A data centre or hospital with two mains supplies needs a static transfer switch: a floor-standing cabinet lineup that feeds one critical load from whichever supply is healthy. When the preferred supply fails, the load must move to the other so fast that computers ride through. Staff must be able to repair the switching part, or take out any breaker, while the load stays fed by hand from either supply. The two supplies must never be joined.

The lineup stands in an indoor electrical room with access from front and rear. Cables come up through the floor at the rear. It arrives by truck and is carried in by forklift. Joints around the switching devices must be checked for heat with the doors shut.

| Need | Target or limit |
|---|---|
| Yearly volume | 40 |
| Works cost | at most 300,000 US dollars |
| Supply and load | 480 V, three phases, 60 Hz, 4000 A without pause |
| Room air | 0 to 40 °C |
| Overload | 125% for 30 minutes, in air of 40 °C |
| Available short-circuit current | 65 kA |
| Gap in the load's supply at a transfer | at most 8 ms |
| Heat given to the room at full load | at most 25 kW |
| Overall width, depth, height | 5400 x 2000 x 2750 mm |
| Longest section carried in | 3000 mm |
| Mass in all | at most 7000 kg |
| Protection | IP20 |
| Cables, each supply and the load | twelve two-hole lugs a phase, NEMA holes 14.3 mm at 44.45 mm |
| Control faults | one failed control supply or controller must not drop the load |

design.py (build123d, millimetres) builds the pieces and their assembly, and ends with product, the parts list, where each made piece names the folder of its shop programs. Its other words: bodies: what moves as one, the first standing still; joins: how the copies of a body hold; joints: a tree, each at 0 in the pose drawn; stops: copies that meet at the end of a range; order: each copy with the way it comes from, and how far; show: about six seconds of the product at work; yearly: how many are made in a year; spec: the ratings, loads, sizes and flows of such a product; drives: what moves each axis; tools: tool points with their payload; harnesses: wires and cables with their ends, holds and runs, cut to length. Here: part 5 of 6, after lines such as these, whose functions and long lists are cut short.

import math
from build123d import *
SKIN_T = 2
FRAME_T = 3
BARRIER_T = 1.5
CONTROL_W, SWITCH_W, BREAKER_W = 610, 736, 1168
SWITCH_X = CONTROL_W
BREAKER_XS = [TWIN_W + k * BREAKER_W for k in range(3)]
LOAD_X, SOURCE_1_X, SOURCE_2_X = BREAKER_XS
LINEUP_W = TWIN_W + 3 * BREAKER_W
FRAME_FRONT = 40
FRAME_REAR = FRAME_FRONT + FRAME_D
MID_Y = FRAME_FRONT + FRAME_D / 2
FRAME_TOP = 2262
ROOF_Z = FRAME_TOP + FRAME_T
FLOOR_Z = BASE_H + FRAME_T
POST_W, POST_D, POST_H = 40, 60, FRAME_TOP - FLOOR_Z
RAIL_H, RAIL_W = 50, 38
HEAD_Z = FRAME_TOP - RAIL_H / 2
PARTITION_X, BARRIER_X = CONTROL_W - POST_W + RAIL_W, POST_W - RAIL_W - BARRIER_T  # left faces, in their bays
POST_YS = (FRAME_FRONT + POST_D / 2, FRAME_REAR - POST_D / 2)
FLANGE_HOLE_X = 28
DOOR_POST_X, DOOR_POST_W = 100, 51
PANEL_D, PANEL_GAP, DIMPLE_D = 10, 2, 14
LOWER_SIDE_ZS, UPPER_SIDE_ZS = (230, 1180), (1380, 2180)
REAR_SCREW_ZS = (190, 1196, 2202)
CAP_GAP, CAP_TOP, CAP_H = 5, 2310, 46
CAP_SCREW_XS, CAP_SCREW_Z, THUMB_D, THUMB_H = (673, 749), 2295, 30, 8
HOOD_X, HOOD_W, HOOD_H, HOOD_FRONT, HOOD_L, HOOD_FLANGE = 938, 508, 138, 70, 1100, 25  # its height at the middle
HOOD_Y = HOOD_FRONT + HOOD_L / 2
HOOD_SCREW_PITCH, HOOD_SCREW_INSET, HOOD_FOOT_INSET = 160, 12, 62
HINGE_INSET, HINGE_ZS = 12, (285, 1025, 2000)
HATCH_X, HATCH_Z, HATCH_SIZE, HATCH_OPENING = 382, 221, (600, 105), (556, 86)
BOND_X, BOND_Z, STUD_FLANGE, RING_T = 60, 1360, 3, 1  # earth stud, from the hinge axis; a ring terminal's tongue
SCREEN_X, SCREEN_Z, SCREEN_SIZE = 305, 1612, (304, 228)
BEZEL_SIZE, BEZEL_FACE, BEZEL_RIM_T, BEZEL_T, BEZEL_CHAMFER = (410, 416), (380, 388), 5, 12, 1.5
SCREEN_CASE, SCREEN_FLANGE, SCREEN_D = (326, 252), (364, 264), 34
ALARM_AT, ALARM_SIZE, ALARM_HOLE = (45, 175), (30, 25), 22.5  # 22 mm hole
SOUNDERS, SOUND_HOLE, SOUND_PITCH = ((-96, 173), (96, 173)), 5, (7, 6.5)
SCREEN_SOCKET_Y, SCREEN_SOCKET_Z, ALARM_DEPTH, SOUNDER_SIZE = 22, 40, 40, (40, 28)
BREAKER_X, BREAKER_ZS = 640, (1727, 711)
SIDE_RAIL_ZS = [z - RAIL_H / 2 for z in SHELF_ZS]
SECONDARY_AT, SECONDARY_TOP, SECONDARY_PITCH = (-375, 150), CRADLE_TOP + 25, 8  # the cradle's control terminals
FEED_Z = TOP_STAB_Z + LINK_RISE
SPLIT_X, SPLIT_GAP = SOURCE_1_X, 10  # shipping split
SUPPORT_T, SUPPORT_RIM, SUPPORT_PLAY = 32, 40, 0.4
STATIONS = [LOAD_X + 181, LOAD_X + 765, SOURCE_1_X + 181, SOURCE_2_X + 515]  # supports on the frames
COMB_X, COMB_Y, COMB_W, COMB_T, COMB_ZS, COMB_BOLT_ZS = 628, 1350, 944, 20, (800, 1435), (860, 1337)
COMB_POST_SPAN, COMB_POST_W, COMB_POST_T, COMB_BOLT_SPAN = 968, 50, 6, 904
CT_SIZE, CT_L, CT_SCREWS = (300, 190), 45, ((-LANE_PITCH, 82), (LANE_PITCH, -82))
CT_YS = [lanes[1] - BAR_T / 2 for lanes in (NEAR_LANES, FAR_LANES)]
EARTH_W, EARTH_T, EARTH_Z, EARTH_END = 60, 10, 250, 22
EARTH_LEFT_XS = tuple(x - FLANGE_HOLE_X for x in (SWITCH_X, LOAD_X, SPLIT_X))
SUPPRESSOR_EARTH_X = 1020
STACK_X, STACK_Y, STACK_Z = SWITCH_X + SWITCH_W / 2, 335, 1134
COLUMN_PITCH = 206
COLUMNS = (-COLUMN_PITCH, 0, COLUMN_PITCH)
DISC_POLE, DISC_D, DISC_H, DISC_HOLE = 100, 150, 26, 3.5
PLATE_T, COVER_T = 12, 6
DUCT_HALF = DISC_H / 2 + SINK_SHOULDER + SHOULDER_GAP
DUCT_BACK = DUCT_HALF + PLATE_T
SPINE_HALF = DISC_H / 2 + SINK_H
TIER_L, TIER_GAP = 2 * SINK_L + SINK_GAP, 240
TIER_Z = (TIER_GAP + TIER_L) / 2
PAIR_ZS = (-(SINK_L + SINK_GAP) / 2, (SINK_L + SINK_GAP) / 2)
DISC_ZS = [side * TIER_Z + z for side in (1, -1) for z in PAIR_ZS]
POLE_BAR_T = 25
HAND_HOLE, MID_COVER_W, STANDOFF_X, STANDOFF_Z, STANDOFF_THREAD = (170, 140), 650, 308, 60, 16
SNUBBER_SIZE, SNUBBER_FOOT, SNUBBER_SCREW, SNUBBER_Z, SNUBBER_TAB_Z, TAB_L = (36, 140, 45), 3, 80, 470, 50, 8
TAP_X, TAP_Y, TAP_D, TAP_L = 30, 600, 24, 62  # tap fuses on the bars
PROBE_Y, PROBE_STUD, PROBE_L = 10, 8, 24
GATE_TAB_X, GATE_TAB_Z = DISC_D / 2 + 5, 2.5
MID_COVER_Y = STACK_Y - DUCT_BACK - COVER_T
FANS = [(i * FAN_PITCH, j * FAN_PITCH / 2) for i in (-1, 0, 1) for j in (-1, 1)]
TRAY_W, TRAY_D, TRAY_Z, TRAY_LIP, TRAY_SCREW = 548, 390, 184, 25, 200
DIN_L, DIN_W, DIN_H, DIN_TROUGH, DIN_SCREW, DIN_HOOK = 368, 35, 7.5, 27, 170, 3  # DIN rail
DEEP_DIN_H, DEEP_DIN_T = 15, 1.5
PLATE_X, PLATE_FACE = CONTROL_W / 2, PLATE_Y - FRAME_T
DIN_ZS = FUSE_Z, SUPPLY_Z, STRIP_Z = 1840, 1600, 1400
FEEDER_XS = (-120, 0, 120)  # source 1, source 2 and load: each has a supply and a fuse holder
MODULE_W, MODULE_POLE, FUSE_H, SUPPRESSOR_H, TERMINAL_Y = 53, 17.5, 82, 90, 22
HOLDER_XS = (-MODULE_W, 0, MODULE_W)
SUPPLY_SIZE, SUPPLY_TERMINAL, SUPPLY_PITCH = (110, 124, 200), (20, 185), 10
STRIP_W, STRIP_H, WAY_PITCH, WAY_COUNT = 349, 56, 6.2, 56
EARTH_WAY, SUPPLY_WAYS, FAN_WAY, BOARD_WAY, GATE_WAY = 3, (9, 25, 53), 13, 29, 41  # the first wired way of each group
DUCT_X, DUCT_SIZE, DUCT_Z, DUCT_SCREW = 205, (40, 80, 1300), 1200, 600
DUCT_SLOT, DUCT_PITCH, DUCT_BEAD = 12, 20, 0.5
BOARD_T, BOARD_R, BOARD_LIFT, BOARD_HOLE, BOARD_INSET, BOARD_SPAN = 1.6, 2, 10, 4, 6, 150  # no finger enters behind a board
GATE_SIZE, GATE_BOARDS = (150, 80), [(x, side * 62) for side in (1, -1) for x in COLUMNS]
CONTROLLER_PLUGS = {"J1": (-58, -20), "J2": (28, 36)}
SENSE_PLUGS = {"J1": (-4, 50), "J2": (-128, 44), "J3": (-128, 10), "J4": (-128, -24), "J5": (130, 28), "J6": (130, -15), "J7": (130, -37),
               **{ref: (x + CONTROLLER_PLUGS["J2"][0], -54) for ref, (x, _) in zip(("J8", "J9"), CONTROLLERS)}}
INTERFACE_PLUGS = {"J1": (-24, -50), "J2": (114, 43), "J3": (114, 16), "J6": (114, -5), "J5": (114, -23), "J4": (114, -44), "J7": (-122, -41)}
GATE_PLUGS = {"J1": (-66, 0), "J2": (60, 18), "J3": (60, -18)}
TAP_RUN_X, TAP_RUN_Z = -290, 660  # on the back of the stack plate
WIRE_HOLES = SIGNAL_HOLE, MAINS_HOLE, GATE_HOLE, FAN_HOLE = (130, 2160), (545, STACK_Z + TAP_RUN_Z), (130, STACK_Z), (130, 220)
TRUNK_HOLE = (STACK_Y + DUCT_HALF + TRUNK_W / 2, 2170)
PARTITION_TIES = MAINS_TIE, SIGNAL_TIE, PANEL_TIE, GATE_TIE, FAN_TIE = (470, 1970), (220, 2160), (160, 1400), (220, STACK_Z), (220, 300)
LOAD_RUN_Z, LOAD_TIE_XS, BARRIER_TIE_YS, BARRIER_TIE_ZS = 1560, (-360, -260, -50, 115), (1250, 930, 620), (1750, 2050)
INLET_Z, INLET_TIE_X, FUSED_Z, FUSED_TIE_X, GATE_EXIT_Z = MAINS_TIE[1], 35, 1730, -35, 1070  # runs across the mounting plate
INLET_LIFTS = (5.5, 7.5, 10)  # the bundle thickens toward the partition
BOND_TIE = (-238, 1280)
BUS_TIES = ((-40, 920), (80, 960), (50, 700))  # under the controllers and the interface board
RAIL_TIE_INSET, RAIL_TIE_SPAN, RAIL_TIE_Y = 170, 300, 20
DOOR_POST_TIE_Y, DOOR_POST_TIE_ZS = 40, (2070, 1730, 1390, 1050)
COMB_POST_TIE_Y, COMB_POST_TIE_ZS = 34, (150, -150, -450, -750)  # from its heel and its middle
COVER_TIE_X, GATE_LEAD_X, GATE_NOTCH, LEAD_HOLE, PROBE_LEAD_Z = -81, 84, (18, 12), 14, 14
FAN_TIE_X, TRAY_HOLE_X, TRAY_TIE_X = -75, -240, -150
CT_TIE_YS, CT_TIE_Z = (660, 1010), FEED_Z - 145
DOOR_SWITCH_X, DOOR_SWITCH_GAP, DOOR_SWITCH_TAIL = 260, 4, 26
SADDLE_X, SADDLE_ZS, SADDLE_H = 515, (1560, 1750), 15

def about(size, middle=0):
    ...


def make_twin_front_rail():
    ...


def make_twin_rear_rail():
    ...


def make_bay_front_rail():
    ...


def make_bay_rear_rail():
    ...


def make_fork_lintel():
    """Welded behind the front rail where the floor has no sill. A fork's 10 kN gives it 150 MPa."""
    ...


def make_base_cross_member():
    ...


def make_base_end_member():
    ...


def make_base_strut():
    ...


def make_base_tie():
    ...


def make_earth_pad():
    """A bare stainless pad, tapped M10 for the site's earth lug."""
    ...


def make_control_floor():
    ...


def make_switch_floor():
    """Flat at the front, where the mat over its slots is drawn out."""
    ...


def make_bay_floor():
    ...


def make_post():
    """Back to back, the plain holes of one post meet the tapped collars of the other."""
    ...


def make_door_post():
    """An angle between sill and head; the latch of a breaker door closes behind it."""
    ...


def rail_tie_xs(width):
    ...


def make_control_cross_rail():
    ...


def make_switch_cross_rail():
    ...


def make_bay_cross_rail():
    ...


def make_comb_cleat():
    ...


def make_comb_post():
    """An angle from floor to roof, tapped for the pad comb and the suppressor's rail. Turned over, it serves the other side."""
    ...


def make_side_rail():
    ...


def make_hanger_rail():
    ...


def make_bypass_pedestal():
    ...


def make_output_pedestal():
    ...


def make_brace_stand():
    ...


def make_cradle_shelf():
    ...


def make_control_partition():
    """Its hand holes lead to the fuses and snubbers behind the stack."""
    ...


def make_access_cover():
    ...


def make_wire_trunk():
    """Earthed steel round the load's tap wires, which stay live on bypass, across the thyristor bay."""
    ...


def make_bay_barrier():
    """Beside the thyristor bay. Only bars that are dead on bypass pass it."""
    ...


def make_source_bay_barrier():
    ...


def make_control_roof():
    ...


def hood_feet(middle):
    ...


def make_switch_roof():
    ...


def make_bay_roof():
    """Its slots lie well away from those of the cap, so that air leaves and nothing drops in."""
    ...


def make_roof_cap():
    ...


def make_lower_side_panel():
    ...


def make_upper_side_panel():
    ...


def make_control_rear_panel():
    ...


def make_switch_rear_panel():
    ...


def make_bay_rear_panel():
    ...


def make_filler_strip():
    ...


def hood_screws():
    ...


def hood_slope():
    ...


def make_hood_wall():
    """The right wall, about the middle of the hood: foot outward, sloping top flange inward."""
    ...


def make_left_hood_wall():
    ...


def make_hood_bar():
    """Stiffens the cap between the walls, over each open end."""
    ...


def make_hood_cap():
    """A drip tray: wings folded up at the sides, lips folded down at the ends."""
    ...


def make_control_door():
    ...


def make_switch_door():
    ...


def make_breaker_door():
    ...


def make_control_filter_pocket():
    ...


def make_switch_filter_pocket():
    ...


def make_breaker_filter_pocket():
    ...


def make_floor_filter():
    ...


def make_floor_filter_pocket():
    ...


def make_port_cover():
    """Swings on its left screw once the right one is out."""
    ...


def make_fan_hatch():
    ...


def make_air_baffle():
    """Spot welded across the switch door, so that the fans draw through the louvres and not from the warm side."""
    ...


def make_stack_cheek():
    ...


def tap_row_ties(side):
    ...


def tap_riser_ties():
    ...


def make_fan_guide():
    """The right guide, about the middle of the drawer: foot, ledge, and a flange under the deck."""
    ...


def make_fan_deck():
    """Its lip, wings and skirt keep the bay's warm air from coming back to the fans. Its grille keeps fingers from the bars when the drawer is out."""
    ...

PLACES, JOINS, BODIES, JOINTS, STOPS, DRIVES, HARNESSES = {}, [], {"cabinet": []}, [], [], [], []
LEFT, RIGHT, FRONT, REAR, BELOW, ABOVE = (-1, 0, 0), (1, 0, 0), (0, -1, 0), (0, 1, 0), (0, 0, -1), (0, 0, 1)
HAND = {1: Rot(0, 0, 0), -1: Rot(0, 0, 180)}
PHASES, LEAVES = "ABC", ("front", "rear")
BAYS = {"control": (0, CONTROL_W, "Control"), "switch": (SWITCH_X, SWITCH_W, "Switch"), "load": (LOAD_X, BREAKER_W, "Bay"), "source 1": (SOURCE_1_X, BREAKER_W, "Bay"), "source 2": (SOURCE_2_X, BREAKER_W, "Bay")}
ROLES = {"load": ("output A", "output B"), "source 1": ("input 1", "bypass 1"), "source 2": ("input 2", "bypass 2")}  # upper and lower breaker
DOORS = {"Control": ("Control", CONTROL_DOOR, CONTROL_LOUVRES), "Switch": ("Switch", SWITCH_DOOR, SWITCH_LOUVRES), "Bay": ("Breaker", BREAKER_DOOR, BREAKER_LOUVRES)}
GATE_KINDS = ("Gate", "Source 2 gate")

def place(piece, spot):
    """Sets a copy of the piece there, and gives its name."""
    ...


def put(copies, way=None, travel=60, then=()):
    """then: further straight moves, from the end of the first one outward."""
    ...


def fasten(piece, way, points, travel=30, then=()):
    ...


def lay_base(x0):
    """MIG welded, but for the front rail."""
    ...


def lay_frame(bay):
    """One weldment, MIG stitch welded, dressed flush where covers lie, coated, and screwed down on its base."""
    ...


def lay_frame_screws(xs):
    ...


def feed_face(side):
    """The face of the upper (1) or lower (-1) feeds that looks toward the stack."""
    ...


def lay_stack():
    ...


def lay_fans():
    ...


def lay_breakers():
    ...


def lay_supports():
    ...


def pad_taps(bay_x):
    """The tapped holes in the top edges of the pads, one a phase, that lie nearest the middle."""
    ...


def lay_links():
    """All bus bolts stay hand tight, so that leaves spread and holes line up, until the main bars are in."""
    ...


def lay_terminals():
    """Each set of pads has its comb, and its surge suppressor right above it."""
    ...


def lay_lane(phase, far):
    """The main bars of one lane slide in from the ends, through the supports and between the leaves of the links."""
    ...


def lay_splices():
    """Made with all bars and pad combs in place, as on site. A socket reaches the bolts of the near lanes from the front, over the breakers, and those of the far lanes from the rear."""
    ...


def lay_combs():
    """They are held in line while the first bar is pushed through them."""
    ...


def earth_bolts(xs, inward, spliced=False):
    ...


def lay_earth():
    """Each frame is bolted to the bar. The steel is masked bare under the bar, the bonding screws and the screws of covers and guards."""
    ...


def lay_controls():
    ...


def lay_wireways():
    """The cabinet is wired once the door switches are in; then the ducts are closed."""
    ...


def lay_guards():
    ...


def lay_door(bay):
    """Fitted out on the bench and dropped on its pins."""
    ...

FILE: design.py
def lay_covers():
    outside, seat = FRAME_REAR + PANEL_D, SKIN_T
    steps = [put([place(f"{kind} rear panel", Pos(x0 + width / 2, outside, 0) * HAND[-1]) for x0, width, kind in BAYS.values()], REAR),
             fasten("Panel screw", REAR, [(x, FRAME_REAR + seat, z) for x0, width, _ in BAYS.values() for x in (x0 + FLANGE_HOLE_X, x0 + width - FLANGE_HOLE_X) for z in REAR_SCREW_ZS])]
    for x, way in ((0, LEFT), (LINEUP_W, RIGHT)):
        spot = Pos(x + way[0] * PANEL_D, MID_Y, 0) * Rot(0, 0, 90 * way[0])
        steps += [put([place("Lower side panel", spot), place("Upper side panel", spot)], way),
                  fasten("Panel screw", way, [(x + way[0] * seat, y, z) for y in POST_YS for z in LOWER_SIDE_ZS + UPPER_SIDE_ZS])]
    xs = [bay + x for bay in BREAKER_XS for x in CAP_SCREW_XS]
    return steps + [put([place("Roof cap", Pos(x, 0, CAP_TOP)) for x in BREAKER_XS], ABOVE),
                    fasten("Thumb screw", FRONT, [(x, FRAME_FRONT, CAP_SCREW_Z) for x in xs]), fasten("Panel screw", REAR, [(x + BREAKER_W / 2, FRAME_REAR, CAP_SCREW_Z) for x in BREAKER_XS])]


def lay_hood():
    middle = Pos(HOOD_X, HOOD_Y, ROOF_Z)
    top = middle * hood_slope()
    return [put([place("Hood wall", middle), place("Left hood wall", middle)], ABOVE),
            fasten("Panel screw", ABOVE, [(x, y, ROOF_Z + FRAME_T) for x, y in hood_feet((HOOD_X, HOOD_Y))]),
            put(place("Hood cap", top), ABOVE),
            put([place("Hood bar", top * Pos(0, y, 0)) for y in about(HOOD_L - 2 * HOOD_SCREW_INSET)], BELOW),
            put([place("Hood screw", top * Pos(x, y, SKIN_T)) for x, y in hood_screws()], tuple(Plane(top).z_dir))]


ORDER = [
    *lay_base(0), *lay_frame("switch"), *lay_stack(), *lay_fans(),
    *[step for bay in ROLES for step in lay_base(BAYS[bay][0]) + lay_frame(bay)], *lay_frame_screws(BREAKER_XS),
    *lay_earth(), *lay_breakers(), *lay_supports(), *lay_links(), *lay_combs(),
    *[step for far in (False, True) for phase in range(3) for step in lay_lane(phase, far)], *lay_terminals(), *lay_splices(),
    *lay_frame("control"), *lay_frame_screws([SWITCH_X]), earth_bolts(EARTH_LEFT_XS[:1], -1), *lay_controls(), *lay_wireways(), *lay_guards(),
    *[step for bay in BAYS for step in lay_door(bay)], *lay_covers(), *lay_hood(),
]


# ---- Wiring
LEAD_IN = {"ring": 11, "spade": 12, "ferrule": 5, "lead": 0, "Micro-Fit": 8, "Mini-Fit": 11, "pluggable": 10, "JST": 2.4}  # where an end's free length starts
PLUG_H, LOOP_H, BEND_CUT = 18, 50, 3  # over a board: a plug, and the bend of its wires; what a wire saves at a square corner
BOARD_Y = PLATE_FACE - BOARD_LIFT - BOARD_T
BUS_LANE, FAN_LANE, STACK_LANE, BAY_LANE, PANEL_LANE = [PLATE_FACE - 12 - 14 * k for k in range(5)]
MAINS_DUCT_X, SIGNAL_DUCT_X = about(2 * DUCT_X, PLATE_X)
PHASE_COLOURS, TAPS = ("brown", "orange", "yellow"), "12L"
PAIRS = [source + phase for source in "12" for phase in PHASES]
CAN_PAIR, CT_PAIR = {"kind": "2x0.25 twisted pair", "d": 2.6}, {"kind": "2x0.75 twisted pair 600 V", "d": 4.4}
COIL_AMPS = 0.5  # a shunt trip, held; it pulls in with 6 A for 0.1 s
WIRING_STEP, GATE_STEP = f"Door switch-{len(BAYS)}", "Source 2 gate board-3"


def beyond(at, way, by):
    return tuple(a + by * w for a, w in zip(at, way))


def sequence(steps):
    return [copy for step in steps for copy in step.get("put") or sequence(step["steps"])]


def way_x(first, count):
    return PLATE_X + (first + (count - WAY_COUNT) / 2 - 1) * WAY_PITCH


class Harness:
    """Wires are dressed by hand along the points of a run, from which its free lengths follow.

    It is laid after one copy's step; ends and ties on what comes later are closed after another's.
    """

    def __init__(self, name, after=WIRING_STEP, closed=WIRING_STEP):
        order = sequence(ORDER)
        self.spots, self.closed, self.to_come = {}, closed, set(order[order.index(after) + 1:])
        self.entry = {"name": name, "after": after, "ends": {}, "holds": {}, "runs": [], "wires": []}
        HARNESSES.append(self.entry)

    def when(self, copy):
        return {"after": self.closed} if copy in self.to_come else {}

    def end(self, name, on, by, at, out, **more):
        self.entry["ends"][name] = {"on": on, "by": by, "at": at, "out": out, **self.when(on), **more}
        self.spots[name] = beyond(at, out, LEAD_IN[by.split()[0]])
        return name

    def terminals(self, name, on, at, out, pitch):
        return self.end(name, on, "ferrule", at, out, row=RIGHT, pitch=pitch)

    def strip(self, name, first, count, out):
        return self.terminals(name, "Terminal strip-1", beyond((way_x(first, count), PLATE_FACE - DIN_H - TERMINAL_Y, STRIP_Z), out, STRIP_H / 2), out, WAY_PITCH)

    def plug(self, kind, number, ref, **more):
        name, plugs = f"{kind} {number} {ref}", {"Sense": SENSE_PLUGS, "Controller": CONTROLLER_PLUGS, "Interface": INTERFACE_PLUGS}.get(kind, GATE_PLUGS)
        self.entry["ends"][name] = {"board": f"{kind} board-{number}", "ref": ref, **self.when(f"{kind} board-{number}"), **more}
        self.spots[name] = tuple((PLACES[f"{kind} board"][number - 1] * Pos(*plugs[ref], BOARD_T + PLUG_H)).position)
        return name

    def fork(self, at, along, **more):
        name = f"{'hold' if more else 'fork'} {len(self.entry['holds']) + 1}"
        self.entry["holds"][name], self.spots[name] = {"at": at, "along": along, **more}, at
        return name

    def tie(self, on, at, along):
        return self.fork(at, along, tie=on, **self.when(on))

    def near(self, stop, x=0, y=0, z=0):
        return beyond(self.spots[stop], (x, y, z), 1)

    def run(self, start, *stops, slack=0, **more):
        """Ends, holds and points in turn. A run with slack hangs free."""
        points = [self.spots[start]]
        for stop in stops:
            points.append(self.spots.get(stop, stop))
            if stop in self.spots:
                legs = [Vector(b) - Vector(a) for a, b in zip(points, points[1:])]
                length = sum(leg.length for leg in legs) - sum(BEND_CUT * (a.get_angle(b) / 90) ** 2 for a, b in zip(legs, legs[1:]))
                run = {"via": [start, math.ceil(length + slack), *points[1:-1], stop], "dressed": not slack, **more}
                for k, x in enumerate((MAINS_DUCT_X, SIGNAL_DUCT_X), 1):
                    if sum(leg.length for p, leg in zip(points, legs) if p[0] == x and not leg.X and abs(p[2] + leg.Z / 2 - DUCT_Z) < DUCT_SIZE[2] / 2) > 0.6 * length:
                        run["in"] = f"Wire duct-{k}"
                self.entry["runs"].append(run)
                start, points = stop, points[-1:]

    def join(self, a, b, size, *wires):
        """Each wire: net, pin at a, pin at b, colour, amps."""
        self.entry["wires"] += [[net, f"{a}.{pin_a}", f"{b}.{pin_b}", f"{size} {colour}", amps] for net, pin_a, pin_b, colour, amps in wires]

    def pair(self, a, b, kind, *cores):
        """A twisted pair."""
        self.entry.setdefault("cables", []).append({**kind, "from": a, "to": b, "cores": [[net, str(pin_a), str(pin_b), colour, amps] for net, pin_a, pin_b, colour, amps in cores]})

    def into_duct(self, stops, lane, way, x=SIGNAL_DUCT_X, z=None):
        """A branch: the stops, led on through the nearest slot and turned up (1) or down (-1)."""
        last = self.spots.get(stops[-1], stops[-1])
        z = z or DUCT_PITCH * round(last[2] / DUCT_PITCH)
        return [*stops, (x + math.copysign(32, last[0] - x), lane, z), (x, lane, z), (x, lane, z + 30 * way)]

    def plug_into_duct(self, plug, lane, way, x=SIGNAL_DUCT_X):
        px, _, pz = self.spots[plug]
        y, side = BOARD_Y - LOOP_H, math.copysign(1, x - px)
        return self.into_duct([plug, (px, y, pz), (max(side * px + 22, side * x - 60) * side, y, pz)], lane, way, x)

    def along_duct(self, *branches):
        """One run from the lowest branch to the highest; the others fork from it."""
        lowest, *others, highest = sorted(branches, key=lambda stops: self.spots.get(stops[-1], stops[-1])[2])
        forks = [self.fork(stops[-1], ABOVE) for stops in others]
        for stops, fork in zip(others, forks):
            self.run(*stops[:-1], fork)
        self.run(*lowest, *forks, *highest[::-1])

    def partition_tie(self, at, along, bundle=8):
        return self.tie("Control partition-1", (PARTITION_X - bundle / 2, *at), along)


def wire_bonds():
    z, size = REAR_SCREW_ZS[1], "6 mm2 flex"
    for k, (bay, (x0, width, kind)) in enumerate(BAYS.items(), 1):
        bond = Harness(f"{bay} door bond", closed=f"@{bay} door")
        post = bond.end("post", f"Bond screw-{k}", "ring M6", (x0 + width - FLANGE_HOLE_X, FRAME_FRONT, z), ABOVE, row=FRONT)
        door = bond.end("door", f"Earth stud-{k}", "ring M6", (x0 + DOORS[kind][1][1] - HINGE_INSET - BOND_X, SKIN_T + STUD_FLANGE, BOND_Z), BELOW, row=REAR)
        bond.run(post, door, slack=35)
        bond.join(post, door, size, ("PE", 1, 1, "green-yellow", 0))
    bond = Harness("plate bond", "Terminal strip-1")
    strip = bond.strip("strip", EARTH_WAY, 1, BELOW)
    post = bond.end("post", "Bond screw-6", "ring M6", (FLANGE_HOLE_X, FRAME_FRONT + POST_D, z), ABOVE, row=REAR)
    tie, turn = bond.tie("Mounting plate-1", (PLATE_X + BOND_TIE[0], PLATE_FACE - 3, BOND_TIE[1]), ABOVE), bond.near(strip, z=-47)
    bond.run(strip, turn, *[(MAINS_DUCT_X + dx, BUS_LANE, turn[2]) for dx in (30, -33)], tie, bond.near(tie, z=-25), bond.near(post, y=10, z=50), post)
    bond.join(strip, post, "4 mm2 flex", ("PE", 1, 1, "green-yellow", 0))


def wire_thyristors():
    """The gate leads are fixed to their own pair with silicone, and come out with it. One has a plug of two ways, the other of four."""
    for k, (x, z) in enumerate(GATE_BOARDS):
        side, phase, x = math.copysign(1, z), k % 3, STACK_X + x
        sink, cover = f"Front heat sink-{4 * phase + (1 if side > 0 else 4)}", f"Column cover-{2 * phase + k // 3 + 1}"
        for n, ref in enumerate(("J2", "J3"), 1):
            near = side * GATE_PLUGS[ref][1] > 0
            disc_z = side * (TIER_Z + PAIR_ZS[not near])
            disc = DISC_ZS.index(disc_z)
            leads = Harness(f"gate leads {PAIRS[k]}{n}", f"Thyristor-{4 * phase + 2 * (k // 3) + 2}", GATE_STEP)
            plug = leads.plug(GATE_KINDS[k // 3], phase + 1, ref)
            tab = leads.end("disc", f"Thyristor-{4 * phase + disc + 1}", "lead", (x + GATE_TAB_X, STACK_Y - (-1) ** disc * GATE_TAB_Z, STACK_Z + disc_z - side * 2.4), (0, 0, -side))
            lead_x, lead_y, lead_z = x + GATE_LEAD_X + (-4 if near else 6), STACK_Y - DISC_H / 2 + 2.5, STACK_Z + side * (TIER_GAP / 2 - 4)
            loop_y, (plug_x, _, plug_z) = MID_COVER_Y - BOARD_LIFT - LOOP_H, leads.spots[plug]
            dabs = [leads.fork((lead_x, lead_y, STACK_Z + side * (TIER_GAP / 2 + 30)), ABOVE, by="glue", on=sink),
                    leads.fork((lead_x, STACK_Y - DUCT_HALF - PLATE_T / 2, lead_z), REAR, by="glue", on=cover)]
            leads.run(tab, (lead_x, lead_y + 3, STACK_Z + disc_z - side * 50), dabs[0], (lead_x, lead_y, lead_z - side * 8), dabs[1], (lead_x, loop_y, lead_z),
                      *[(lead_x, loop_y, plug_z)] * (not near), (plug_x, loop_y, plug_z), plug, cover="twisted")
            leads.join(tab, plug, "AWG20 silicone", (f"G{n}", 1, 1, "white", 0.4), (f"K{n}", 2, 2, "red", 0.4))
        tab_x, tab_y = x + COLUMN_PITCH / 2, STACK_Y + DUCT_BACK + SNUBBER_SIZE[2] + TAB_L
        for word, screw, ring, outward, at, row in (("output", f"Sink screw-{k + 1}", "ring M8", -side, (x, STACK_Y + SPINE_HALF + POLE_BAR_T, STACK_Z + side * TIER_Z), REAR),
                                                    ("source", f"Tap fuse-{k + 1}", "ring M6", side, (x + TAP_X, TAP_Y, feed_face(side)), (0, 0, -side))):
            lead = Harness(f"snubber {PAIRS[k]} {word} lead", screw, "Tap fuse-6")
            lug = lead.end("bar", screw, ring, at, RIGHT, row=row)
            tab = lead.end("snubber", f"Snubber-{k + 1}", "spade 6.3", (tab_x, tab_y, STACK_Z + side * SNUBBER_Z + outward * SNUBBER_TAB_Z), REAR)
            lead.run(lug, beyond((x + TAP_X + 36, *at[1:]), row, 5), (tab_x, tab_y + 40, at[2] - outward * 10), lead.near(tab, y=28), tab)
            lead.join(lug, tab, "AWG14 600 V", (f"{word} {PAIRS[k]}", 1, 1, PHASE_COLOURS[phase], 0.2))


def wire_suppressors():
    """A surge takes the short way, by foot and rail into the frame. Each has its own lead to the earth bar as well."""
    terminal_y, z = COMB_Y + DEEP_DIN_H + TERMINAL_Y, SIDE_RAIL_ZS[0]
    for k, bay in enumerate(ROLES):
        x0 = BAYS[bay][0]
        for p, at in enumerate(pad_taps(x0)):
            lead, way = Harness(f"{bay} suppressor lead {PHASES[p]}", "Tap fuse-9", "Surge suppressor-3"), math.copysign(1, x0 + BREAKER_X - at[0])
            lug = lead.end("pad", f"Pad screw-{3 * k + p - 2}" if k else f"Tap fuse-{p + 7}", "ring M6", at, (way, 0, 0), row=ABOVE)
            mouth = (x0 + BREAKER_X + (p - 1) * MODULE_POLE, terminal_y, z - SUPPRESSOR_H / 2)
            terminal = lead.terminals("suppressor", f"Surge suppressor-{k + 1}", mouth, BELOW, MODULE_POLE)
            stops = [lead.near(lug, x=35 * way), lead.near(terminal, z=-38)] if p == 1 else [lead.near(lug, x=20 * way), lead.near(terminal, x=-80 * way, z=-25), lead.near(terminal, z=-25)]
            lead.run(lug, *stops, terminal)
            lead.join(lug, terminal, "AWG10 600 V", (f"{bay} {PHASES[p]}", 1, 1, PHASE_COLOURS[p], 0))
        earth, x = Harness(f"{bay} suppressor earth", "Surge suppressor-3"), x0 + BREAKER_X
        terminal = earth.terminals("suppressor", f"Surge suppressor-{k + 1}", (x, terminal_y, z + SUPPRESSOR_H / 2), ABOVE, MODULE_POLE)
        lug = earth.end("bar", f"Lug screw-{k + 1}", "ring M6", (x0 + SUPPRESSOR_EARTH_X, FRAME_REAR - POST_D, EARTH_Z), ABOVE, row=REAR)
        rail = earth.tie(f"Suppressor rail-{k + 1}", (x + 300, COMB_Y + DEEP_DIN_T + 3.5, z), RIGHT)
        post = [earth.tie(f"Comb post-{2 * k + 2}", (x0 + COMB_X + COMB_POST_SPAN / 2 - COMB_POST_T - 3.5, COMB_Y - COMB_POST_T + COMB_POST_TIE_Y, FLOOR_Z + POST_H / 2 + dz), ABOVE) for dz in COMB_POST_TIE_ZS]
        earth.run(terminal, earth.near(terminal, z=50), earth.near(terminal, x=200, z=50), earth.near(rail, x=-50, y=20), rail, earth.near(rail, x=90, y=40), (*earth.spots[post[0]][:2], z - 30),
                  *post, earth.near(post[-1], z=-50), earth.near(lug, z=90), lug)
        earth.join(terminal, lug, "10 mm2 flex", ("PE", 1, 1, "green-yellow", 0))

def wire_taps():
    """From the nine tap fuses to the fuse holders, and from the current transformers to their burdens."""
    taps, (y, z) = Harness("bus taps", "Tap fuse-6"), MAINS_HOLE
    back, barrier, (trunk_y, trunk_z) = STACK_Y + DUCT_BACK + 6, LOAD_X + BARRIER_X + BARRIER_T + 4, TRUNK_HOLE
    fuses = [taps.end(f"tap {k + 1}", f"Tap fuse-{k + 1}", "spade 6.3", tuple((spot * Pos(0, 0, TAP_L)).position), ABOVE if k > 2 else BELOW) for k, spot in enumerate(PLACES["Tap fuse"])]

    # Load bay
    rail = [taps.tie("Suppressor rail-1", (LOAD_X + BREAKER_X + x, COMB_Y - 5.5, SIDE_RAIL_ZS[0]), RIGHT) for x in LOAD_TIE_XS]
    for fuse, tie in zip(fuses[6:], rail[1:]):
        over = taps.near(fuse, z=55)
        taps.run(fuse, over, (over[0], COMB_Y - 15, over[2]), taps.near(tie, x=25), tie)
    level = [taps.tie("Bay barrier-1", (barrier, tie_y, LOAD_RUN_Z), REAR) for tie_y in BARRIER_TIE_YS]
    rising = [taps.tie("Bay barrier-1", (barrier + lift, trunk_y, tie_z), ABOVE) for tie_z, lift in zip(BARRIER_TIE_ZS, (0, 4))]
    entry, mouth = (taps.fork((x, *TRUNK_HOLE), RIGHT) for x in (barrier + 15, PARTITION_X - 15))
    taps.run(*rail[::-1], taps.near(rail[0], x=-50, y=-15), (barrier + 50, COMB_Y - 25, LOAD_RUN_Z), taps.near(level[0], y=40), *level, (barrier, trunk_y, LOAD_RUN_Z), *rising,
             taps.near(rising[1], z=30), taps.near(entry, x=40, z=-45), taps.near(entry, x=40), entry, cover="ties")
    hung = [taps.tie("Hanging support-2", (STATIONS[0] - SUPPORT_T / 2 - lift, tie_y, CT_TIE_Z), REAR) for tie_y, lift in zip(CT_TIE_YS, (7, 5))]
    taps.run(*hung[::-1], taps.near(hung[0], y=-60), (taps.spots[rising[1]][0], trunk_y, CT_TIE_Z + 70), rising[1], cover="ties")
    taps.run(entry, mouth)
    burdens = taps.plug("Sense", 1, "J5", out=RIGHT)
    taps.spots[burdens] = taps.near(burdens, x=10, y=PLUG_H - 5)
    for k, (ct_y, tie) in enumerate(zip(CT_YS, hung)):
        lead = taps.end(f"transformer {k + 1}", f"Current transformer-{k + 1}", "lead", (STATIONS[0] - SUPPORT_T / 2 - 30, ct_y - 30, FEED_Z - CT_SIZE[1] / 2), BELOW, row=REAR)
        taps.run(lead, (*taps.spots[lead][:2], CT_TIE_Z), taps.near(tie, y=30), tie)
        for p, pair in enumerate(PAIRS[3 * k:3 * k + 3]):
            pin = 6 * k + 2 * p + 1
            taps.pair(lead, burdens, CT_PAIR, (f"I{pair}_CT", 2 * p + 1, pin, "white", 1), ("MIDDLE", 2 * p + 2, pin + 1, "black", 1))

    # Back of the stack plate
    upper, lower, riser = ([taps.tie("Stack plate-1", (STACK_X + dx, back - 1.5 * (dx > 0), STACK_Z + dz), along) for dx, dz in spots]  # right of the middle one wire runs alone
                           for spots, along in ((tap_row_ties(1), RIGHT), (tap_row_ties(-1), RIGHT), (tap_riser_ties(), ABOVE)))
    for fuse, tie in zip(fuses, upper + lower):
        taps.run(fuse, (*taps.spots[fuse][:2], taps.spots[tie][2]), taps.near(tie, x=30), tie)
    corner = taps.fork((SWITCH_X + 40, y, z), RIGHT)
    taps.run(*lower[::-1], (STACK_X + TAP_RUN_X, back, STACK_Z - TAP_RUN_Z), *riser, (STACK_X + TAP_RUN_X, y, z), corner, cover="ties")
    taps.run(*upper[::-1], corner, cover="ties")

    # Control bay
    wall = taps.partition_tie(MAINS_TIE, REAR, 18)
    row = [taps.tie("Mounting plate-1", (PLATE_X + x + INLET_TIE_X, PLATE_FACE - lift, INLET_Z), RIGHT) for x, lift in zip(HOLDER_XS, INLET_LIFTS)]
    taps.run(corner, (PARTITION_X - 45, y, z), (PARTITION_X - 45, y + 20, INLET_Z - 60), taps.near(wall, y=70), wall, cover="ties")
    taps.run(mouth, taps.near(mouth, x=-60), (PARTITION_X - 75, y + 40, trunk_z - 110), (PARTITION_X - 25, y + 50, INLET_Z + 20), taps.near(wall, y=60), wall, cover="ties")
    taps.run(wall, taps.near(wall, y=-115), taps.near(row[2], x=145, y=-37), taps.near(row[2], x=90, y=-7), taps.near(row[2], x=40), *row[::-1], cover="ties")
    top = taps.fork((SIGNAL_DUCT_X, STACK_LANE, DUCT_Z + DUCT_SIZE[2] / 2), ABOVE)
    taps.run(wall, taps.near(wall, y=-40), taps.near(top, x=80, z=70), taps.near(top, z=60), top, cover="ties")
    taps.along_duct([top], taps.into_duct([burdens, taps.near(burdens, x=15)], STACK_LANE, 1))
    terminal_y = PLATE_FACE - DIN_H - TERMINAL_Y
    for k, (x, tie) in enumerate(zip(HOLDER_XS, row)):
        holder = taps.terminals(f"fuses {k + 1}", f"Fuse holder-{k + 1}", (PLATE_X + x, terminal_y, FUSE_Z + FUSE_H / 2), ABOVE, MODULE_POLE)
        taps.run(tie, taps.near(tie, x=-20), (*taps.spots[holder][:2], INLET_Z - 15), holder)
        for p, colour in enumerate(PHASE_COLOURS):
            taps.join(fuses[3 * k + p], holder, "AWG14 600 V", (f"L{TAPS[k]}{PHASES[p]}", 1, p + 1, colour, 2.2))


def wire_supplies():
    """Two wires in one terminal share a twin ferrule."""
    mains, rail_y, lane = Harness("supply inputs", "Terminal strip-1"), PLATE_FACE - DIN_H, FAN_LANE
    row = [mains.tie("Mounting plate-1", (PLATE_X + x + FUSED_TIE_X, PLATE_FACE - 7, FUSED_Z), RIGHT) for x in FEEDER_XS]
    earth = mains.strip("earth", EARTH_WAY, 3, ABOVE)
    mains.run(*row)
    branches = [mains.into_duct(row[:1], lane, -1, MAINS_DUCT_X, FUSED_Z), mains.into_duct([earth, mains.near(earth, z=47)], lane, 1, MAINS_DUCT_X)]
    for k, (x, tie) in enumerate(zip(FEEDER_XS, row)):
        x, supply_y = PLATE_X + x, rail_y - SUPPLY_TERMINAL[1]
        holder = mains.terminals(f"fuses {k + 1}", f"Fuse holder-{k + 1}", (PLATE_X + HOLDER_XS[k], rail_y - TERMINAL_Y, FUSE_Z - FUSE_H / 2), BELOW, MODULE_POLE)
        supply = mains.terminals(f"supply {k + 1}", f"Power supply-{k + 1}", (x + SUPPLY_TERMINAL[0], supply_y, SUPPLY_Z + SUPPLY_SIZE[1] / 2), ABOVE, SUPPLY_PITCH)
        sense = mains.plug("Sense", 1, f"J{k + 2}", keyed="coding pins")
        mains.run(holder, mains.near(holder, z=-50), mains.near(supply, z=75), supply, mains.near(supply, z=50), mains.near(tie, x=55, y=-30), mains.near(tie, x=25), tie)
        branches.append(mains.plug_into_duct(sense, lane, 1, MAINS_DUCT_X))
        for ends, amps in (((holder, supply), 2.2), ((supply, sense), 0.001)):
            mains.join(*ends, "AWG18 600 V", *[(f"F{TAPS[k]}{PHASES[p]}", p + 1, p + 1, colour, amps) for p, colour in enumerate(PHASE_COLOURS)])
        mains.join(supply, earth, "AWG18 600 V", ("PE", 4, k + 1, "green-yellow", 0))

        output = Harness(f"supply output {k + 1}")
        supply = output.terminals("supply", f"Power supply-{k + 1}", (x + SUPPLY_TERMINAL[0], supply_y, SUPPLY_Z - SUPPLY_SIZE[1] / 2), BELOW, SUPPLY_PITCH)
        strip = output.strip("strip", SUPPLY_WAYS[k], 4, ABOVE)
        output.run(supply, output.near(supply, z=-35), output.near(strip, z=35), strip)
        output.join(supply, strip, "4 mm2", *[(net, pin, pin, colour, 15.6) for pin, (net, colour) in enumerate(2 * [("+48V", "red")] + 2 * [("GND", "black")], 1)])
    mains.along_duct(*branches)


def wire_boards():
    bus = Harness("control bus")
    strip = bus.strip("strip", BOARD_WAY, 12, BELOW)
    sense, first, second, interface = plugs = [bus.plug(*board, "J1") for board in (("Sense", 1), ("Controller", 1), ("Controller", 2), ("Interface", 1))]
    branches = [bus.into_duct([strip, bus.near(strip, z=-47)], BUS_LANE, -1)]
    bus.run(strip, bus.near(strip, z=-47), bus.near(sense, y=PLUG_H - LOOP_H, z=40), bus.near(sense, y=PLUG_H - LOOP_H), sense)
    for plug, (x, z) in zip(plugs[1:], BUS_TIES):
        tie, loop = bus.tie("Mounting plate-1", (PLATE_X + x, PLATE_FACE - 3, z), RIGHT), bus.near(plug, y=PLUG_H - LOOP_H)
        bus.run(plug, loop, (*loop[:2], z), bus.near(tie, x=-25), tie)
        branches.append(bus.into_duct([tie], BUS_LANE, 1))
    bus.along_duct(*branches)
    for k, (plug, amps) in enumerate(zip(plugs, (0.1, 0.2, 0.2, 2))):
        bus.join(strip, plug, "AWG20", ("+48V", 2 * k + 1, 1, "red", amps), ("GND", 2 * k + 2, {sense: 2, interface: 5}.get(plug, 4), "black", amps))
    for n in (1, 2):
        bus.join(strip, interface, "AWG18", (f"TRIP{n}_48V", 2 * n + 7, n + 2, "red", 1), ("GND", 2 * n + 8, n + 6, "black", 1))
    bus.pair(first, second, CAN_PAIR, ("CANH", 2, 2, "yellow", 0.05), ("CANL", 5, 5, "green", 0.05))
    bus.pair(second, interface, CAN_PAIR, ("CANH", 3, 2, "yellow", 0.05), ("CANL", 6, 6, "green", 0.05))
    for k, ref in enumerate(("J8", "J9"), 1):
        ribbon = Harness(f"ribbon {k}")
        upper, lower = ribbon.plug("Sense", 1, ref, exit=BELOW), ribbon.plug("Controller", k, "J2", exit=ABOVE)
        ribbon.run(upper, lower, slack=5)
        ribbon.entry["cables"] = [{"kind": "ribbon 40-way", "from": upper, "to": lower, "amps": 0.01}]


def wire_stack():
    """Supply and signals of the gate boards, and the probes of the heat sinks. The plugs of source 2 have two ways more than those of source 1."""
    stack, cover_y = Harness("stack signals", "Middle duct cover-1"), MID_COVER_Y
    sources = [stack.plug("Sense", 1, ref) for ref in ("J6", "J7")]
    probes = stack.plug("Interface", 1, "J4", fitted_in_place=True)
    wall = stack.partition_tie(GATE_TIE, REAR, 14)
    row = [stack.tie("Middle duct cover-1", (STACK_X + x + COVER_TIE_X, cover_y - 6, STACK_Z), RIGHT) for x in COLUMNS]
    mouth = stack.fork((SIGNAL_DUCT_X + 35, STACK_LANE, GATE_EXIT_Z), RIGHT)
    upper, lower = (stack.plug_into_duct(plug, STACK_LANE, -1) for plug in sources)
    strip = stack.strip("strip", GATE_WAY, 2 * len(GATE_BOARDS), BELOW)
    forks, turn = [stack.fork(stops[-1], ABOVE) for stops in (upper, lower)], (SIGNAL_DUCT_X, STACK_LANE, GATE_EXIT_Z)
    fused = stack.into_duct([strip, stack.near(strip, z=-30), stack.near(strip, x=30, y=-25, z=-47)], STACK_LANE, -1)
    for stops in ([*fused, *forks, turn, mouth], [*upper[:-1], forks[0]], [*lower[:-1], forks[1]], [*stack.plug_into_duct(probes, STACK_LANE, 1), turn, mouth]):
        stack.run(*stops)
    stack.run(mouth, (stack.spots[wall][0], STACK_LANE, GATE_EXIT_Z), stack.near(wall, y=40), wall, stack.near(wall, y=-25), stack.near(wall, x=-40, y=-55), (PARTITION_X - 45, *GATE_HOLE), (SWITCH_X + 25, *GATE_HOLE), *row, cover="sleeve")
    for k, (x, z) in enumerate(GATE_BOARDS):
        side, tie, pin = math.copysign(1, z), row[k % 3], 3 * (k % 3) + 1
        gate = stack.plug(GATE_KINDS[k // 3], k % 3 + 1, "J1", after=GATE_STEP)
        loop = stack.near(gate, y=PLUG_H - LOOP_H)
        stack.run(tie, (loop[0], cover_y - 12, STACK_Z + side * 5), (loop[0], loop[1], STACK_Z + side * 20), loop, gate)
        stack.join(strip, gate, "AWG22", ("+48V", 2 * k + 1, 1, "red", 0.25), ("GND", 2 * k + 2, 4, "black", 0.25))
        stack.join(sources[k // 3], gate, "AWG22", (f"FIRE{PAIRS[k]}R>FIRE1", pin, 2, "white", 0.006), (f"FIRE{PAIRS[k]}F>FIRE2", pin + 1, 5, "grey", 0.006),
                   (f"BLOCKING{PAIRS[k]}>BLOCKING", pin + 2, 3, "blue", 0.001))
        x, lead_z, probe_y = STACK_X + x, STACK_Z + side * PROBE_LEAD_Z, STACK_Y + DISC_H / 2 + PROBE_Y
        probe = stack.end(f"probe {PAIRS[k]}", f"Sink probe-{k + 1}", "lead", (x, probe_y, STACK_Z + side * (TIER_GAP / 2 - PROBE_L)), (0, 0, -side))
        dab = stack.fork((x, STACK_Y - DUCT_HALF + 1.5, STACK_Z + side * (HAND_HOLE[1] / 2 + 6)), ABOVE, by="glue", on="Stack frame-1", after="Sink probe-6")
        stack.run(probe, stack.near(probe, z=-side * 15), stack.near(dab, y=3, z=side * 20), dab, stack.near(dab, z=-side * 20), (*stack.spots[dab][:2], lead_z), (x, cover_y - 18, lead_z), stack.near(tie, x=30), tie)
        stack.join(probe, probes, "AWG24 PTFE", (f"SINK{PAIRS[k]}", 1, k + 1, "white", 0.001), ("GND", 2, k + 7, "white", 0.001))


def wire_fans():
    """The drawer comes out once its plug pair is parted."""
    x0, z = SWITCH_X + HATCH_X, FAN_HOLE[1]
    drawer, feed = Harness("fan drawer", after="Grommet-1"), Harness("fan feed")
    parting, hole_x = (SWITCH_X + 170, FRAME_FRONT + 50, FLOOR_Z + 5), x0 + TRAY_HOLE_X
    inlet = drawer.end("plug", "Switch floor-1", "Mini-Fit 2x9", parting, RIGHT, row=REAR, after="@fan drawer", mates="fan feed.plug")
    outlet = feed.end("plug", "Switch floor-1", "Mini-Fit 2x9", parting, LEFT, row=REAR, mates="fan drawer.plug")
    row = [drawer.tie("Fan tray-1", (x0 + x + FAN_TIE_X, STACK_Y, TRAY_Z + SKIN_T + 5), RIGHT) for x, _ in FANS[::2]]
    edge, front = x0 - TRAY_W / 2 + 8, STACK_Y - TRAY_D / 2
    outside = drawer.tie("Fan tray-1", (x0 + TRAY_TIE_X, front - 8, z), RIGHT)
    for right, left in ((row[2], row[1]), (row[1], row[0])):
        drawer.run(right, drawer.near(right, x=-30), drawer.near(left, x=115, z=14), drawer.near(left, x=40, z=14), drawer.near(left, x=15), left)
    drawer.run(row[0], (edge, STACK_Y - 5, TRAY_Z + 9), (edge, STACK_Y - 50, z - 10), (edge, STACK_Y - 130, z - 10), (hole_x, front + 25, z), (hole_x, front - 28, z),
               drawer.near(outside, x=-60, y=-20), drawer.near(outside, x=-25), outside, drawer.near(outside, x=30), drawer.near(inlet, x=60), inlet, cover="ties")
    strip, tachos, wall = feed.strip("strip", FAN_WAY, 12, BELOW), feed.plug("Interface", 1, "J5"), feed.partition_tie(FAN_TIE, REAR, 18)
    foot = feed.fork((SIGNAL_DUCT_X, FAN_LANE, DUCT_Z - DUCT_SIZE[2] / 2), ABOVE)
    feed.along_duct(feed.into_duct([strip, feed.near(strip, z=-67), feed.near(strip, x=40, y=20, z=-67), feed.near(strip, x=170, y=20, z=-67)], FAN_LANE, -1), feed.plug_into_duct(tachos, FAN_LANE, -1), [foot])
    feed.run(foot, feed.near(foot, z=-150), feed.near(wall, y=60), wall, feed.near(wall, y=-25), (PARTITION_X - 50, 160, z + 30), (PARTITION_X - 45, *FAN_HOLE),
             (SWITCH_X + 60, *FAN_HOLE), feed.near(outlet, x=-60), outlet, cover="ties")
    for k, (x, y) in enumerate(FANS):
        fan = drawer.end(f"fan {k + 1}", f"Fan case-{k + 1}", "lead", (x0 + x - 12, STACK_Y + math.copysign(10, y), z), LEFT, row=ABOVE)
        drawer.run(fan, drawer.near(fan, x=-18), drawer.near(row[k // 2], x=20), row[k // 2])
        nets = [(f"FAN{k + 1}", "red", 3.5), ("GND", "black", 3.5), (f"TACHO{k + 1}", "yellow", 0.001)]
        drawer.join(fan, inlet, "AWG20", *[(net, n + 1, 3 * k + n + 1, colour, amps) for n, (net, colour, amps) in enumerate(nets)])
        feed.join(strip, outlet, "AWG18", *[(net, 2 * k + n + 1, 3 * k + n + 1, colour, amps) for n, (net, colour, amps) in enumerate(nets[:2])])
        feed.join(tachos, outlet, "AWG22", (f"TACHO{k + 1}", k + 1, 3 * k + 3, "yellow", 0.001))


def wire_bays():
    """Door switches, breaker contacts and shunt trips: along the head rails, with a plug pair at the shipping split."""
    left, right = Harness("left bays"), Harness("right bays")
    contacts, doors = left.plug("Interface", 1, "J2"), left.plug("Interface", 1, "J3")
    top, wall = left.fork((SIGNAL_DUCT_X, BAY_LANE, DUCT_Z + DUCT_SIZE[2] / 2), ABOVE), left.partition_tie(SIGNAL_TIE, REAR, 10)
    left.along_duct([top], *(left.plug_into_duct(plug, BAY_LANE, 1) for plug in (contacts, doors)))
    left.run(top, left.near(top, z=30), left.near(top, y=-30, z=130), left.near(wall, y=60), wall, cover="ties")
    y, z = FRAME_FRONT + RAIL_TIE_Y, FRAME_TOP - RAIL_H + FRAME_T + 5
    parting = (SPLIT_X - RAIL_TIE_INSET - 130, y, z - 1)
    for harness, other, out in ((left, "right", LEFT), (right, "left", RIGHT)):
        harness.end("split", "Bay cross rail-1", "Micro-Fit 2x8", parting, out, row=REAR, mates=f"{other} bays.split")

    def connect(harness, plug, end, *wires):
        for net, pin, far_pin, colour, amps in wires:
            size = "AWG20" if amps >= COIL_AMPS else "AWG22"
            if harness is right:
                way = len(right.entry["wires"]) + 1
                right.join("split", end, size, (net, way, far_pin, colour, amps))
                left.join(plug, "split", size, (net, pin, way, colour, amps))
            else:
                left.join(plug, end, size, (net, pin, far_pin, colour, amps))

    coming = [wall, left.near(wall, y=-25), left.near(wall, x=-40, y=-55), (PARTITION_X - 45, *SIGNAL_HOLE)]
    for k, (bay, (x0, width, kind)) in enumerate(BAYS.items()):
        harness, rail = right if x0 >= SPLIT_X else left, f"{kind} cross rail-{max(1, 2 * k - 3)}"
        xs = [x0 + width / 2 + x for x in rail_tie_xs(width)]
        ties = [(right if x > parting[0] else left).tie(rail, (x, y, z), RIGHT) for x in {"control": xs[1:], "source 2": xs[:1]}.get(bay, xs)]
        switch = harness.end(f"{bay} door", f"Door switch-{k + 1}", "lead", (x0 + DOOR_SWITCH_X, FRAME_FRONT + DOOR_SWITCH_TAIL, HEAD_Z), REAR)
        way = 1 if bay == "control" else -1
        harness.run(switch, harness.near(switch, y=18), harness.near(switch, x=20 * way, y=18), harness.near(switch, x=30 * way, y=-3), harness.near(ties[0], x=-25 * way), ties[0])
        connect(harness, doors, switch, ("FUSED", k + 6, 1, "brown", 0.005), (f"DOOR{k + 1}", k + 1, 2, "blue", 0.005))
        if bay == "control":
            left.run(wall, left.near(wall, y=-25), left.near(ties[0], x=70, y=70), left.near(ties[0], x=50), ties[0])
            continue
        entry, turn = (x0 + 35, *SIGNAL_HOLE), (x0 + 65, *SIGNAL_HOLE)
        entry = harness.fork(entry, RIGHT) if bay in ROLES else entry
        along = [*coming, entry, turn, (x0 + 70, 115, z + 3), (x0 + 90, y, z), *ties]
        if bay == "load":
            left.run(*along[:-1], "split", cover="ties")
            right.run("split", ties[-1])
        else:
            harness.run(*along, cover="ties")
        end_x = x0 + width
        coming = [ties[-1], (end_x - 110, y, z), (end_x - 95, 165, z), (end_x - 70, 165, SIGNAL_HOLE[1]), (end_x - 25, *SIGNAL_HOLE)]
        if bay in ROLES:
            post = [harness.tie(f"Door post-{k - 1}", (x0 + DOOR_POST_X - 3, FRAME_FRONT + DOOR_POST_TIE_Y, tie_z), ABOVE) for tie_z in DOOR_POST_TIE_ZS]
            harness.run(entry, turn, harness.near(post[0], z=35), *post, cover="ties")
            for level, (role, tie) in enumerate(zip(ROLES[bay], (post[0], post[-1]))):
                n = 2 * k - 3 + level
                at = (x0 + BREAKER_X + SECONDARY_AT[0], SECONDARY_AT[1], BREAKER_ZS[level] + SECONDARY_TOP)
                cradle = harness.terminals(role, f"Breaker cradle-{n}", at, ABOVE, SECONDARY_PITCH)
                harness.run(tie, harness.near(tie, z=-25), (x0 + DOOR_POST_X - 3, at[1], at[2] + 45), beyond(at, ABOVE, 45), cradle)
                feed, amps = (f"TRIP{k - 2}_48V", COIL_AMPS) if role.startswith("input") else ("FUSED", 0.005)
                connect(harness, contacts, cradle, (feed, n + 8, 1, "red", amps), (f"BREAKER{n}", n, 2, "white", 0.005))
                if role.startswith("input"):
                    connect(harness, contacts, cradle, (f"TRIP{k - 2}", k + 4, 3, "violet", COIL_AMPS), ("GND", k + 12, 4, "black", COIL_AMPS))
    for own, other, n in ((1, 2, 5), (2, 1, 3)):  # behind the keys: a closed input holds the other source's bypass tripped, so that it can't close
        right.join(f"input {other}", f"bypass {own}", "AWG20", (f"BREAKER{n}", 2, 3, "violet", COIL_AMPS))
        right.join(f"input {own}", f"bypass {own}", "AWG20", ("GND", 4, 4, "black", COIL_AMPS))


def wire_operator_panel():
    panel = Harness("operator panel", after="@control door")
    board, wall = panel.plug("Interface", 1, "J6"), panel.partition_tie(PANEL_TIE, REAR, 7)
    saddle, upper = (panel.tie(f"Cable saddle-{k}", (SADDLE_X, 2 * SKIN_T + SADDLE_H + 3.5, z), ABOVE) for k, z in enumerate(SADDLE_ZS, 1))
    panel.along_duct(panel.plug_into_duct(board, PANEL_LANE, 1), panel.into_duct([wall, (panel.spots[wall][0], PANEL_LANE, PANEL_TIE[1])], PANEL_LANE, -1))
    panel.run(wall, panel.near(wall, x=-60, y=-50), panel.near(saddle, y=20, z=-110), saddle, slack=40, cover="spiral")
    screen = panel.end("screen", "Touchscreen-1", "pluggable 3.81 4", (SCREEN_X + SCREEN_CASE[0] / 2, SCREEN_SOCKET_Y, SCREEN_Z + SCREEN_SOCKET_Z), RIGHT, row=ABOVE)
    alarm = panel.terminals("alarm", "Alarm switch-1", (SCREEN_X + ALARM_AT[0], ALARM_DEPTH - BEZEL_T, SCREEN_Z + ALARM_AT[1]), REAR, 4.5)
    panel.run(saddle, (SADDLE_X, *panel.spots[screen][1:]), screen)
    panel.run(saddle, upper, panel.near(upper, z=45), panel.near(alarm, x=60, y=30), panel.near(alarm, y=30), alarm)
    panel.join(board, screen, "AWG22 flex", ("FUSED", 1, 1, "red", 0.7), ("GND", 5, 2, "black", 0.7))
    panel.pair(board, screen, CAN_PAIR, ("CANH", 2, 3, "yellow", 0.05), ("CANL", 6, 4, "green", 0.05))
    panel.join(board, alarm, "AWG22 flex", ("FUSED", 3, 1, "red", 0.005), ("BUTTON", 7, 2, "white", 0.005), ("FUSED", 4, 3, "red", 0.01), ("LAMP", 8, 4, "blue", 0.01))
    sound = Harness("sounders", after="Sounder-2")
    socket = sound.end("screen", "Touchscreen-1", "JST PH 4", (SCREEN_X, SCREEN_SOCKET_Y, SCREEN_Z + SCREEN_CASE[1] / 2), ABOVE, row=RIGHT)
    for k, (x, z) in enumerate(SOUNDERS):
        lead = sound.end(f"sounder {k + 1}", f"Sounder-{k + 1}", "lead", (SCREEN_X + x, 8, SCREEN_Z + z - SOUNDER_SIZE[1] / 2), BELOW)
        sound.run(lead, sound.near(lead, z=-15), sound.near(socket, z=15), socket)
        sound.join(lead, socket, "AWG26", (f"SOUND{k + 1}+", 1, 2 * k + 1, "red", 0.5), (f"SOUND{k + 1}-", 2, 2 * k + 2, "black", 0.5))


for wire in (wire_bonds, wire_thyristors, wire_suppressors, wire_taps, wire_supplies, wire_boards, wire_stack, wire_fans, wire_bays, wire_operator_panel):
    wire()


def copies(piece, part):
    return [spot * part for spot in PLACES[piece]]


if __name__ == "__main__":
    assembly = Compound(children=[
        *copies("Twin front rail", make_twin_front_rail()),  # Twin front rail
        *copies("Twin rear rail", make_twin_rear_rail()),  # Twin rear rail
        *copies("Bay front rail", make_bay_front_rail()),  # Bay front rail
        *copies("Bay rear rail", make_bay_rear_rail()),  # Bay rear rail
        *copies("Base cross member", make_base_cross_member()),  # Base cross member
        *copies("Base end member", make_base_end_member()),  # Base end member
        *copies("Base strut", make_base_strut()),  # Base strut
        *copies("Base tie", make_base_tie()),  # Base tie
        *copies("Fork lintel", make_fork_lintel()),  # Fork lintel
        *copies("Earth pad", make_earth_pad()),  # Earth pad
        *copies("Control floor", make_control_floor()),  # Control floor
        *copies("Switch floor", make_switch_floor()),  # Switch floor
        *copies("Bay floor", make_bay_floor()),  # Bay floor
        *copies("Post", make_post()),  # Post
        *copies("Door post", make_door_post()),  # Door post
        *copies("Control cross rail", make_control_cross_rail()),  # Control cross rail
        *copies("Switch cross rail", make_switch_cross_rail()),  # Switch cross rail
        *copies("Bay cross rail", make_bay_cross_rail()),  # Bay cross rail
        *copies("Side rail", make_side_rail()),  # Side rail
        *copies("Hanger rail", make_hanger_rail()),  # Hanger rail
        *copies("Bypass pedestal", make_bypass_pedestal()),  # Bypass pedestal
        *copies("Output pedestal", make_output_pedestal()),  # Output pedestal
        *copies("Brace stand", make_brace_stand()),  # Brace stand
        *copies("Cradle shelf", make_cradle_shelf()),  # Cradle shelf
        *copies("Comb cleat", make_comb_cleat()),  # Comb cleat
        *copies("Comb post", make_comb_post()),  # Comb post
        *copies("Control roof", make_control_roof()),  # Control roof
        *copies("Switch roof", make_switch_roof()),  # Switch roof
        *copies("Bay roof", make_bay_roof()),  # Bay roof
        *copies("Stack cheek", make_stack_cheek()),  # Stack cheek
        *copies("Fan deck", make_fan_deck()),  # Fan deck
        *copies("Control partition", make_control_partition()),  # Control partition
        *copies("Access cover", make_access_cover()),  # Access cover
        *copies("Wire trunk", make_wire_trunk()),  # Wire trunk
        *copies("Bay barrier", make_bay_barrier()),  # Bay barrier
        *copies("Source bay barrier", make_source_bay_barrier()),  # Source bay barrier
        *copies("Fan guide", make_fan_guide()),  # Fan guide
        *copies("Roof cap", make_roof_cap()),  # Roof cap
        *copies("Lower side panel", make_lower_side_panel()),  # Lower side panel
        *copies("Upper side panel", make_upper_side_panel()),  # Upper side panel
        *copies("Control rear panel", make_control_rear_panel()),  # Control rear panel
        *copies("Switch rear panel", make_switch_rear_panel()),  # Switch rear panel
        *copies("Bay rear panel", make_bay_rear_panel()),  # Bay rear panel
        *copies("Filler strip", make_filler_strip()),  # Filler strip
        *copies("Hood wall", make_hood_wall()),  # Hood wall
        *copies("Left hood wall", make_left_hood_wall()),  # Left hood wall
        *copies("Hood bar", make_hood_bar()),  # Hood bar
        *copies("Hood cap", make_hood_cap()),  # Hood cap
        *copies("Control door", make_control_door()),  # Control door
        *copies("Switch door", make_switch_door()),  # Switch door
        *copies("Breaker door", make_breaker_door()),  # Breaker door
        *copies("Control filter pocket", make_control_filter_pocket()),  # Control filter pocket
        *copies("Switch filter pocket", make_switch_filter_pocket()),  # Switch filter pocket
        *copies("Breaker filter pocket", make_breaker_filter_pocket()),  # Breaker filter pocket
        *copies("Floor filter", make_floor_filter()),  # Floor filter
        *copies("Floor filter pocket", make_floor_filter_pocket()),  # Floor filter pocket
        *copies("Port cover", make_port_cover()),  # Port cover
        *copies("Fan hatch", make_fan_hatch()),  # Fan hatch
        *copies("Air baffle", make_air_baffle()),  # Air baffle
